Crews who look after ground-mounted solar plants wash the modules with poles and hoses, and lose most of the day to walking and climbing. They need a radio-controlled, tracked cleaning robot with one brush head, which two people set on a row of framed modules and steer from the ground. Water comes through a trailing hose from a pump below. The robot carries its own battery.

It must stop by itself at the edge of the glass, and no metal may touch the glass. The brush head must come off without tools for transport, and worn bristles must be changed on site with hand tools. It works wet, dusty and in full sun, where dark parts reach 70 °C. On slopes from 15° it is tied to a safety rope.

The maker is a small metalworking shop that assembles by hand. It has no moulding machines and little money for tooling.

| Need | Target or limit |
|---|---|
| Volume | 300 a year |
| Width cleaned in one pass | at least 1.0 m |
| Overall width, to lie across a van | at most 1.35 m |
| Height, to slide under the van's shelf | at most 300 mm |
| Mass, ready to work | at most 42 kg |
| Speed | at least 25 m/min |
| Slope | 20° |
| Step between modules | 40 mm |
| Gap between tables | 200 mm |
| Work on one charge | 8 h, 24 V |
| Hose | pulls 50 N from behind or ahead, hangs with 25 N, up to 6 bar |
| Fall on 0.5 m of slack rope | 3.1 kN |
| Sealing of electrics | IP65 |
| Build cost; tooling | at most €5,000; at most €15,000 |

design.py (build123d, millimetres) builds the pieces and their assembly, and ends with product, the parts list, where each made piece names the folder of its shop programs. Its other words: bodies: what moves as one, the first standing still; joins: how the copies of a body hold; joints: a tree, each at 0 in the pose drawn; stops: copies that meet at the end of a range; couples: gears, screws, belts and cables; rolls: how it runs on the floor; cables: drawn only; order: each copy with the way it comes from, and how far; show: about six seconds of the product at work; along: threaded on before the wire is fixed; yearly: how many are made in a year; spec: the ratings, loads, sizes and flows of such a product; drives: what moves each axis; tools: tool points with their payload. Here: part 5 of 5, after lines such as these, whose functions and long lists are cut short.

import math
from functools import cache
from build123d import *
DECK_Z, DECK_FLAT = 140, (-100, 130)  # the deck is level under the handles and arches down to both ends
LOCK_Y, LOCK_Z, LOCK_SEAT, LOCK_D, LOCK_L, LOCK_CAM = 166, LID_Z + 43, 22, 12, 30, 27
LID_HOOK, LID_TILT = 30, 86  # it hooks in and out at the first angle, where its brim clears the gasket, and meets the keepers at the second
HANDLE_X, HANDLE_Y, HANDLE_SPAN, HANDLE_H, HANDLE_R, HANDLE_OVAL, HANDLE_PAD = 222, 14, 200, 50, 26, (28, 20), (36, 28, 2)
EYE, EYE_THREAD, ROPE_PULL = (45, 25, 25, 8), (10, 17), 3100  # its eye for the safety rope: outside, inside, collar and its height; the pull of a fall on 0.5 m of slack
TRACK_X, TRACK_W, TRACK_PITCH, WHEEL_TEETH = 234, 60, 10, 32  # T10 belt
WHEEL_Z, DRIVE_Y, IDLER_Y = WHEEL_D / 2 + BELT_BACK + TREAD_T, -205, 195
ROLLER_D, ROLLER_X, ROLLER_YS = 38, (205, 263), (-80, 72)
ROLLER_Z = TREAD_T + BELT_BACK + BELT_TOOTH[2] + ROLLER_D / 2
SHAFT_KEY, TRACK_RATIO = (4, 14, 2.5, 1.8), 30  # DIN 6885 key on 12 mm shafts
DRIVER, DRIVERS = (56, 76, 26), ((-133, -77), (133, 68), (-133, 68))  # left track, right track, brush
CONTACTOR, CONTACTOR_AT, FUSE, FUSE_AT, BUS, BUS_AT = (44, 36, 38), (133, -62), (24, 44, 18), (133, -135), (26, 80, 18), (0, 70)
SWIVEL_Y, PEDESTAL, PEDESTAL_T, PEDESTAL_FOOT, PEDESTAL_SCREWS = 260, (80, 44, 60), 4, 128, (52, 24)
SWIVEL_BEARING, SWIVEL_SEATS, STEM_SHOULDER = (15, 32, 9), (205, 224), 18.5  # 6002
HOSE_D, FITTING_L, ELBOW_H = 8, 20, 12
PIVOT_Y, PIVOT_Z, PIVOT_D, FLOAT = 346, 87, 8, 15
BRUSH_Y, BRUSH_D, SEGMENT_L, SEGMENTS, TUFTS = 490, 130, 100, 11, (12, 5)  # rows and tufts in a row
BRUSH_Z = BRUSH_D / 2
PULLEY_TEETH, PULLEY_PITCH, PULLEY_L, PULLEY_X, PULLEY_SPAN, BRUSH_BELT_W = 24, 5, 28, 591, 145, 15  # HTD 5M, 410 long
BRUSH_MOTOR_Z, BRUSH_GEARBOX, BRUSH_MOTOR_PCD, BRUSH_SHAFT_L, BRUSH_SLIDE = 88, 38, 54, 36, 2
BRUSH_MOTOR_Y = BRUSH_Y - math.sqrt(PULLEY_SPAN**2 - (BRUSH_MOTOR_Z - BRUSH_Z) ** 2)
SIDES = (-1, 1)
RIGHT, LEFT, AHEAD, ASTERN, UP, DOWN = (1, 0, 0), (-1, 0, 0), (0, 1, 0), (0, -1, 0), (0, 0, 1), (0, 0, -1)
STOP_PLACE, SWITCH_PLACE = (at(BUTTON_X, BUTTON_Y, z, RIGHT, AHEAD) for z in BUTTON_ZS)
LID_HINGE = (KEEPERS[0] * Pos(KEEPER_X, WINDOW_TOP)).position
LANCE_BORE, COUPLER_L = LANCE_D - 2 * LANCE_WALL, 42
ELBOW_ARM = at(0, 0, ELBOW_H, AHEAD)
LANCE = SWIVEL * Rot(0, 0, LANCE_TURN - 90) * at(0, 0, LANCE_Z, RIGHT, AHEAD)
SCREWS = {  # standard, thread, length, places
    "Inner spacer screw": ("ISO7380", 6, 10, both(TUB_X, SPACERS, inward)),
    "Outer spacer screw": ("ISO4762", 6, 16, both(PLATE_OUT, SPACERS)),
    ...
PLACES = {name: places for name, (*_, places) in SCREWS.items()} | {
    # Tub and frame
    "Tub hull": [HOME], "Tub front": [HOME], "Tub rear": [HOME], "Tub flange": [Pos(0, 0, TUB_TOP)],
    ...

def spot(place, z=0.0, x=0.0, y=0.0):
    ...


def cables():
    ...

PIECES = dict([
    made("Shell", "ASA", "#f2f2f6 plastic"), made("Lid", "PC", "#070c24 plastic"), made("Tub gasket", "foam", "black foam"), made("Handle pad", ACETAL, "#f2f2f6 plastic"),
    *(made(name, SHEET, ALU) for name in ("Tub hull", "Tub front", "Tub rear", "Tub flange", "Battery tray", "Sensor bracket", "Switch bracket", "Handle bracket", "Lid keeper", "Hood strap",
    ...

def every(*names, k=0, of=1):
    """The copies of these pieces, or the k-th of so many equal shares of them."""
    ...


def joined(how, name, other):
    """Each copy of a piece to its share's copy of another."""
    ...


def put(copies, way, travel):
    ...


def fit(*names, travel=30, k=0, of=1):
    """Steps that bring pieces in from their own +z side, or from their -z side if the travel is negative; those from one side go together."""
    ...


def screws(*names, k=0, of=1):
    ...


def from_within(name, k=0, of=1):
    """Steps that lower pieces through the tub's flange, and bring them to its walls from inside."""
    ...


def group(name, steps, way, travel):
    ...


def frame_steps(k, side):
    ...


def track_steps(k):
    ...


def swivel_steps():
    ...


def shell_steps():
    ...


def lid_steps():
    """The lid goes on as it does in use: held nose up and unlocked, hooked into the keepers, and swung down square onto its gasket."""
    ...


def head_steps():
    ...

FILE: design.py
def order():
    mounts = [{"put": every("Cross bar")}, *fit("Mount dowel", travel=-15), *fit("Pedestal foot"), *group("pedestal", swivel_steps(), UP, 30), *screws("Pedestal screw"), *fit("Pedestal nut", travel=8), *fit("Aerial"),
              put(every("Mount block"), DOWN, 10), *screws("Mount screw"), *fit("Pivot bush", "Stop pin")]
    flange, lance = [{"put": every("Tub flange")}, *fit("Rim standoff", travel=-12)], [{"put": every("Lance nipple")}, *fit("Lance"), *fit("Hose coupler")]
    under_flange = lambda copy, x, y: {"put": [copy], "path": [[0, 0, 40], [x, y, 0], [0, 0, 90]]}
    return [{"put": every("Tub hull")}, *fit("Clinch stud", "Board standoff", travel=-12), *fit("Tub front", "Battery tray", travel=130), put(every("Tub rear"), ASTERN, 10), *group("flange", flange, UP, 10),
            *frame_steps(0, "left"), *frame_steps(1, "right"), put(every("Rear bar"), ASTERN, 60), *screws("Rear bar screw"), *fit("Rope eye"), *track_steps(0), *track_steps(1),
            *(under_flange(copy, -math.copysign(25, x), 0) for copy, (x, _) in zip(every("Motor driver", "Contactor"), (*DRIVERS, CONTACTOR_AT))), *fit("Fuse", "Distribution block", travel=130), *fit("Stud nut"),
            under_flange("Control board-1", 0, -20), *fit("Radio receiver", travel=130), *screws("Board screw"),
            *fit("Cable gland", "Vent", "Grommet", travel=10), *from_within("Gland nut"), *fit("Head socket"), *fit("Head socket nut", travel=16),
            put(every("Sensor bracket", "Switch bracket"), ASTERN, 40), *screws("Sensor bracket screw"), *fit("Lead grommet", travel=10),
            *fit("Stop button", "Stop button head", travel=40), *fit("Main switch", "Main switch button", travel=40), *fit("Stop button nut", "Main switch nut", travel=33),
            *group("cross bar", mounts, UP, 60), *screws("Cross bar screw"), *fit("Edge sensor"), *screws("Sensor screw"),
            *fit("Battery", travel=130), {"put": every("Battery strap"), "in_place": "threaded"}, *fit("Battery plug"),
            *group("shell", shell_steps(), UP, 220), *fit("Rim washer"), *screws("Rim screw", "Bracket screw", "Shell screw"), *lid_steps(),
            *group("head", head_steps(), AHEAD, 130), *fit("Plunger", "Plunger pin"), *fit("Head plug"), *group("lance", lance, LANCE.z_axis.direction, 15)]


BODIES = {
    "frame": every("Tub hull"),
    "head": every("Beam", "Rear slot nut", "Front slot nut", "Top slot nut", "Cable clip", "Rear squeegee", "Left end plate", "Right end plate", "Head arm", "Corner bracket", "Plunger", "Plunger pin", "Stop arm",
                  "Stop arm washer", "Stop nut", "Front bar", "Front squeegee", "Squeegee spacer", "Hood", "Motor cover", "Belt cover", "Hood strap", "Strap nut", "Clinch nut", "Cover post", "Spray bar",
                  "Beam angle", "Hose clip", "Hose stud", "Hose nut", "Skid", "Gauge sleeve", "Gauge washer", "Arm washer",
                  "Nozzle", "Screw plug", "Hose elbow", "Bearing seat", "Brush outer ring", "Wave washer", "Brush motor", "Brush belt", *list(SCREWS)[list(SCREWS).index("Beam screw"):]),
    "brush": every("Brush core", "Drive stub", "Idle stub", "Brush segment", "Spring pin", "Segment screw", "Segment nut", "Brush inner ring", "Pulley key", "Roller pulley") + every("Pulley set screw", k=1, of=2),
    "brush pulley": every("Brush gearbox output", "Pulley") + every("Pulley set screw", k=0, of=2),
    "lance": every("Swivel body", "Swivel outer ring", "Swivel spacer", "Swivel circlip", "Lance nipple", "Lance", "Hose coupler"),
    "lid": every("Lid", "Lock", "Lock nut"),
    "lock cam": every("Lock plug", "Lock cam", "Cam screw"),
}
# The plunger pins pull back to free the head, the idlers and the brush motor slide in their slots, and buttons, valve and brakes move inside; none of these has a joint here
JOINTS = [
    # In work the head hangs at -6 on its gauge wheels, with the bristles 15 deep and the skids 9 above the glass; the wheels' other holes give -7 and -8.
    # The stop screws are drawn wound right down. They are set a degree below the wheels, and carry the head over a gap or past an edge.
    # Bristles and squeegees bend on the glass, and are drawn straight
    {"name": "float", "type": "hinge", "on": "frame", "moves": "head", "at": [0, PIVOT_Y, PIVOT_Z], "axis": RIGHT, "range": [-FLOAT, FLOAT], "holds_by": "load"},
    {"name": "brush", "type": "hinge", "on": "head", "moves": "brush", "at": [0, BRUSH_Y, BRUSH_Z], "axis": RIGHT},
    {"name": "brush pulley", "type": "hinge", "on": "head", "moves": "brush pulley", "at": [-PULLEY_X, BRUSH_MOTOR_Y, BRUSH_MOTOR_Z], "axis": RIGHT},
    {"name": "lance", "type": "hinge", "on": "frame", "moves": "lance", "at": [0, SWIVEL_Y, SWIVEL_SEATS[1]], "axis": UP},
    # Unlocked, the lid is raised by its key: it rocks on its tongues straight off the gasket, and from 30 degrees on it can be drawn out of the keepers
    {"name": "lid", "type": "hinge", "on": "frame", "moves": "lid", "at": tuple(LID_HINGE), "axis": RIGHT, "range": [0, LID_TILT], "after": {"lock": 90, "lance": 90}, "holds_by": "hand"},
    {"name": "lock", "type": "hinge", "on": "lid", "moves": "lock cam", "at": [0, LOCK_Y, LOCK_Z], "axis": UP, "range": [0, 90]},
]
COUPLES = [{"follows": "brush pulley", "drive": "brush", "between": ["Pulley-1", "Roller pulley-1"], "belt": "Brush belt-1"}]
MOTORS = [{"joint": "brush", "by": ["Brush motor-1", "Brush gearbox output-1"], "rated": 3.4, "peak": 7, "speed": 1800}]
for k, side in enumerate(("left", "right")):
    turning = {f"{side} track": (DRIVE_Y, WHEEL_Z, every("Wheel", "Wheel cover", "Wheel screw", "Wheel outer ring", k=2 * k, of=4)
                                 + every("Drive hub", "Hub screw", "Hub pin", "Wheel pin", "Half shaft", "Half shaft screw", "Hub key", "Track gearbox output", k=k, of=2)),
               f"{side} rotor": (DRIVE_Y, WHEEL_Z, every("Track rotor", "Brake disc", k=k, of=2)),
               f"{side} idler": (IDLER_Y, WHEEL_Z, every("Wheel", "Wheel cover", "Wheel screw", "Wheel outer ring", k=2 * k + 1, of=4)),
               **{f"{side} {end} roller": (ROLLER_YS[n], ROLLER_Z, every("Roller", "Roller outer ring", k=2 * k + n, of=4)) for n, end in enumerate(("rear", "front"))}}
    BODIES |= {name: copies for name, (_, _, copies) in turning.items()}
    JOINTS += [{"name": name, "type": "hinge", "on": "frame", "moves": name, "at": [SIDES[k] * TRACK_X, y, z], "axis": LEFT} for name, (y, z, _) in turning.items()]
    BODIES[f"{side} gauge wheel"] = every("Gauge wheel", k=k, of=2)
    JOINTS += [{"name": f"{side} gauge wheel", "type": "hinge", "on": "head", "moves": f"{side} gauge wheel", "at": tuple(PLACES["Gauge wheel"][k].position), "axis": LEFT}]
    COUPLES += [{"follows": f"{side} rotor", "drive": f"{side} track", "ratio": TRACK_RATIO, "between": [f"Track rotor-{k + 1}", f"Track gearbox output-{k + 1}"], "unit": True},
                *({"follows": name, "drive": f"{side} track", "between": [copies[0], f"Wheel-{2 * k + 1}"], "belt": f"Track belt-{k + 1}"} for name, (_, _, copies) in list(turning.items())[2:])]
    MOTORS += [{"joint": f"{side} track", "by": [f"Track motor-{k + 1}", f"Track rotor-{k + 1}"], "rated": 9.7, "peak": 19, "speed": 600, "brake": True}]

product = {
    "name": "Solar panel cleaning robot",
    "yearly": 300,
    "pieces": PIECES,
    "bodies": BODIES,
    "joins": [*(join for name in ("Tub front", "Tub rear", "Tub flange", "Battery tray") for join in joined("weld", name, "Tub hull")),
              *(join for name, host in (("Tub front", "Tub flange"), ("Tub rear", "Tub flange"), ("Lance", "Lance nipple"), ("Hose stud", "Hood")) for join in joined("weld", name, host)),
              *(join for name, host in (("Clinch stud", "Tub hull"), ("Board standoff", "Tub hull"), ("Clinch nut", "Hood"), ("Strap nut", "Hood strap"), ("Keeper stud", "Lid keeper"),
                                        ("Rim standoff", "Tub flange"), ("Mount dowel", "Cross bar"), ("Pivot bush", "Mount block"), ("Stop pin", "Mount block"), ("Hub pin", "Drive hub"),
                                        ("Lip seal", "Drive spindle"), ("Wheel outer ring", "Wheel"), ("Roller outer ring", "Roller"),
                                        ("Spring pin", "Brush core"), ("Swivel inner ring", "Swivel stem")) for join in joined("press", name, host)),
              *(join for name, host in (("Lid gasket", "Shell"), ("Tub gasket", "Shell"), ("Lid guide", "Shell"), ("Radio receiver", "Tub hull"), ("Drive stub", "Brush core"), ("Idle stub", "Brush core"))
                for join in joined("glue", name, host)),
              *([pin, f"{host}-{2 * k + 1}", "press"] for name, host in (("Wheel pin", "Wheel"), ("Wheel pin", "Wheel cover"), ("Hub pin", "Wheel cover"))
                for k in range(2) for pin in every(name, k=k, of=2)),
              ["Brush inner ring-1", "Drive stub-1", "press"], ["Brush inner ring-2", "Idle stub-1", "press"], ["Grommet-1", "Tub rear-1", "snap"], ["Lead grommet-1", "Side plate-2", "snap"],
              ["Rear squeegee-1", "Beam-1", "snap"],
              ["Battery plug-1", "Battery-1", "press"],  # plugged in by hand, both poles at once
              ["Battery strap-1", "Battery tray-1", "tie"]],  # closed by its hooks and loops
    "joints": JOINTS,
    "stops": [{"joint": "float", "at": FLOAT, "between": ["Head arm-1", "Stop pin-1"]}, {"joint": "float", "at": -FLOAT, "between": ["Stop screw-1", "Cross bar-1"]},
              {"joint": "lid", "at": LID_TILT, "between": ["Lid-1", "Lid keeper-1"]}],
    "couples": COUPLES,
    "drives": MOTORS,
    "rolls": {"along": AHEAD, "wheels": [["left track", "Wheel-1"], ["right track", "Wheel-3"], ["left idler", "Wheel-2"], ["right idler", "Wheel-4"]], "driven_by": "left track"},
    "tools": [{"on": "Brush core-1", "at": [0, BRUSH_Y, 0], "payload_kg": 0}],  # it carries nothing but its hose
    # Supply rails
    #   24 V pack, 50 Ah: plug, 30 A fuse, contactor, distribution block, 4 mm2. From the block a 2 x 2.5 mm2 lead goes to each driver (5 A rated, 10 A peak).
    #   24 V control, 2 A: from the 3 A fuse beside it through the main switch to the board, 0.34 mm2 to its VH socket; its return goes to the block.
    #     The switch's round two-core lead ends on the fuse holder's two-way control terminal. Every gland and the head's plug seal on one round cable.
    #   24 V safe: from the board through the stop button and back. It feeds the contactor's coil and both brakes (0.3 A each), so the button cuts the drives and sets the brakes.
    #   5 V, 0.3 A: the board's converter, for the processor, the receiver and the drivers' inputs.
    # Loads and inputs
    #   Each track motor: phases and Hall sensors in one cable from its driver. Brush motor: the same, through the head's socket and plug.
    #   Each driver: speed, direction and pulse lines from the board. Each brake, the water valve, the contactor and the edge lamp: a switched output of the board.
    #   Four edge sensors: 24 V and an input each. The front pair looks at the wiped glass inside the brush's swath, 103 ahead of the idlers, so the brush runs
    #     out past the array's border before the robot stops. A held button on the transmitter masks them to cross a gap.
    #   Receiver: 5 V and a serial line; its aerial lead leaves through a gland.
    #   Plugs, by series and ways: supply VH 2; brakes and contactor XH 2; sensors XH 3; stop loop XH 4; drivers XH 5; valve and lamp PH 2; receiver PH 3.
    #   The 8 mm hose runs from the valve over the beam, and in three clips under the hood, 16 clear of the bristles, to the spray bar.
    "cables": cables(),
    "order": order(),
    "show": [{"move": {"brush": 720}, "seconds": 1, "steady": True},
             {"move": {"brush": 2520, "left track": 540, "right track": 540, "lance": -35}, "seconds": 2, "steady": True},
             {"move": {"brush": 3600, "left track": 900, "right track": 360, "lance": 40, "float": 12}, "seconds": 1.5},
             {"move": {"brush": 4680, "left track": 1260, "right track": 720, "lance": 0, "float": 0}, "seconds": 1.5}],
    # With the lance ahead the hose tips it forward with 31 N m, or 32 facing down a slope. On its gauge wheels it bears 52 N m on the level, 42 on 15 degrees and 38 on 20;
    # with the head out past the end of a row, 32. From 15 degrees on it works on a safety rope.
    # IP65 is the rating of the tub under its lid; the space under the shell's skirts drains freely
    "spec": {"grams": 33500, "volts": 24, "ip": 65, "run_hours": 8, "size": [1215, None, 264],
             # The trailing hose pulls on the lance and hangs from it; either handle bears the whole robot; the rope catches it; a palm strikes the stop button
             "loads": [*({"on": "Hose coupler-1", "newtons": newtons, "way": way, "at": tuple(spot(PLACES["Hose coupler"][0], COUPLER_L / 2))} for newtons, way in ((50, ASTERN), (50, AHEAD), (25, DOWN))),
                       {"on": "Handle-1", "newtons": 370, "way": UP, "at": (-HANDLE_X, HANDLE_Y, DECK_Z + HANDLE_PAD[2] + HANDLE_H - HANDLE_OVAL[1])},
                       {"on": "Rope eye-1", "newtons": ROPE_PULL, "way": ASTERN, "at": tuple(spot(PLACES["Rope eye"][0], EYE[0] - 4))},
                       {"on": "Stop button head-1", "newtons": 200, "way": LEFT, "at": tuple(spot(STOP_PLACE, 22))}],
             "flows": [{"of": "water", "bar": 6, "in": tuple(spot(PLACES["Hose coupler"][0], COUPLER_L - 2)), "out": tuple(spot(PLACES["Hose fitting"][0], FITTING_L - 2)), "bore": 4},
                       {"of": "water", "bar": 6, "in": tuple(spot(PLACES["Hose elbow"][0] * ELBOW_ARM, FITTING_L - 2)), "out": tuple(spot(PLACES["Nozzle"][0], 4)), "bore": 3}]},
}
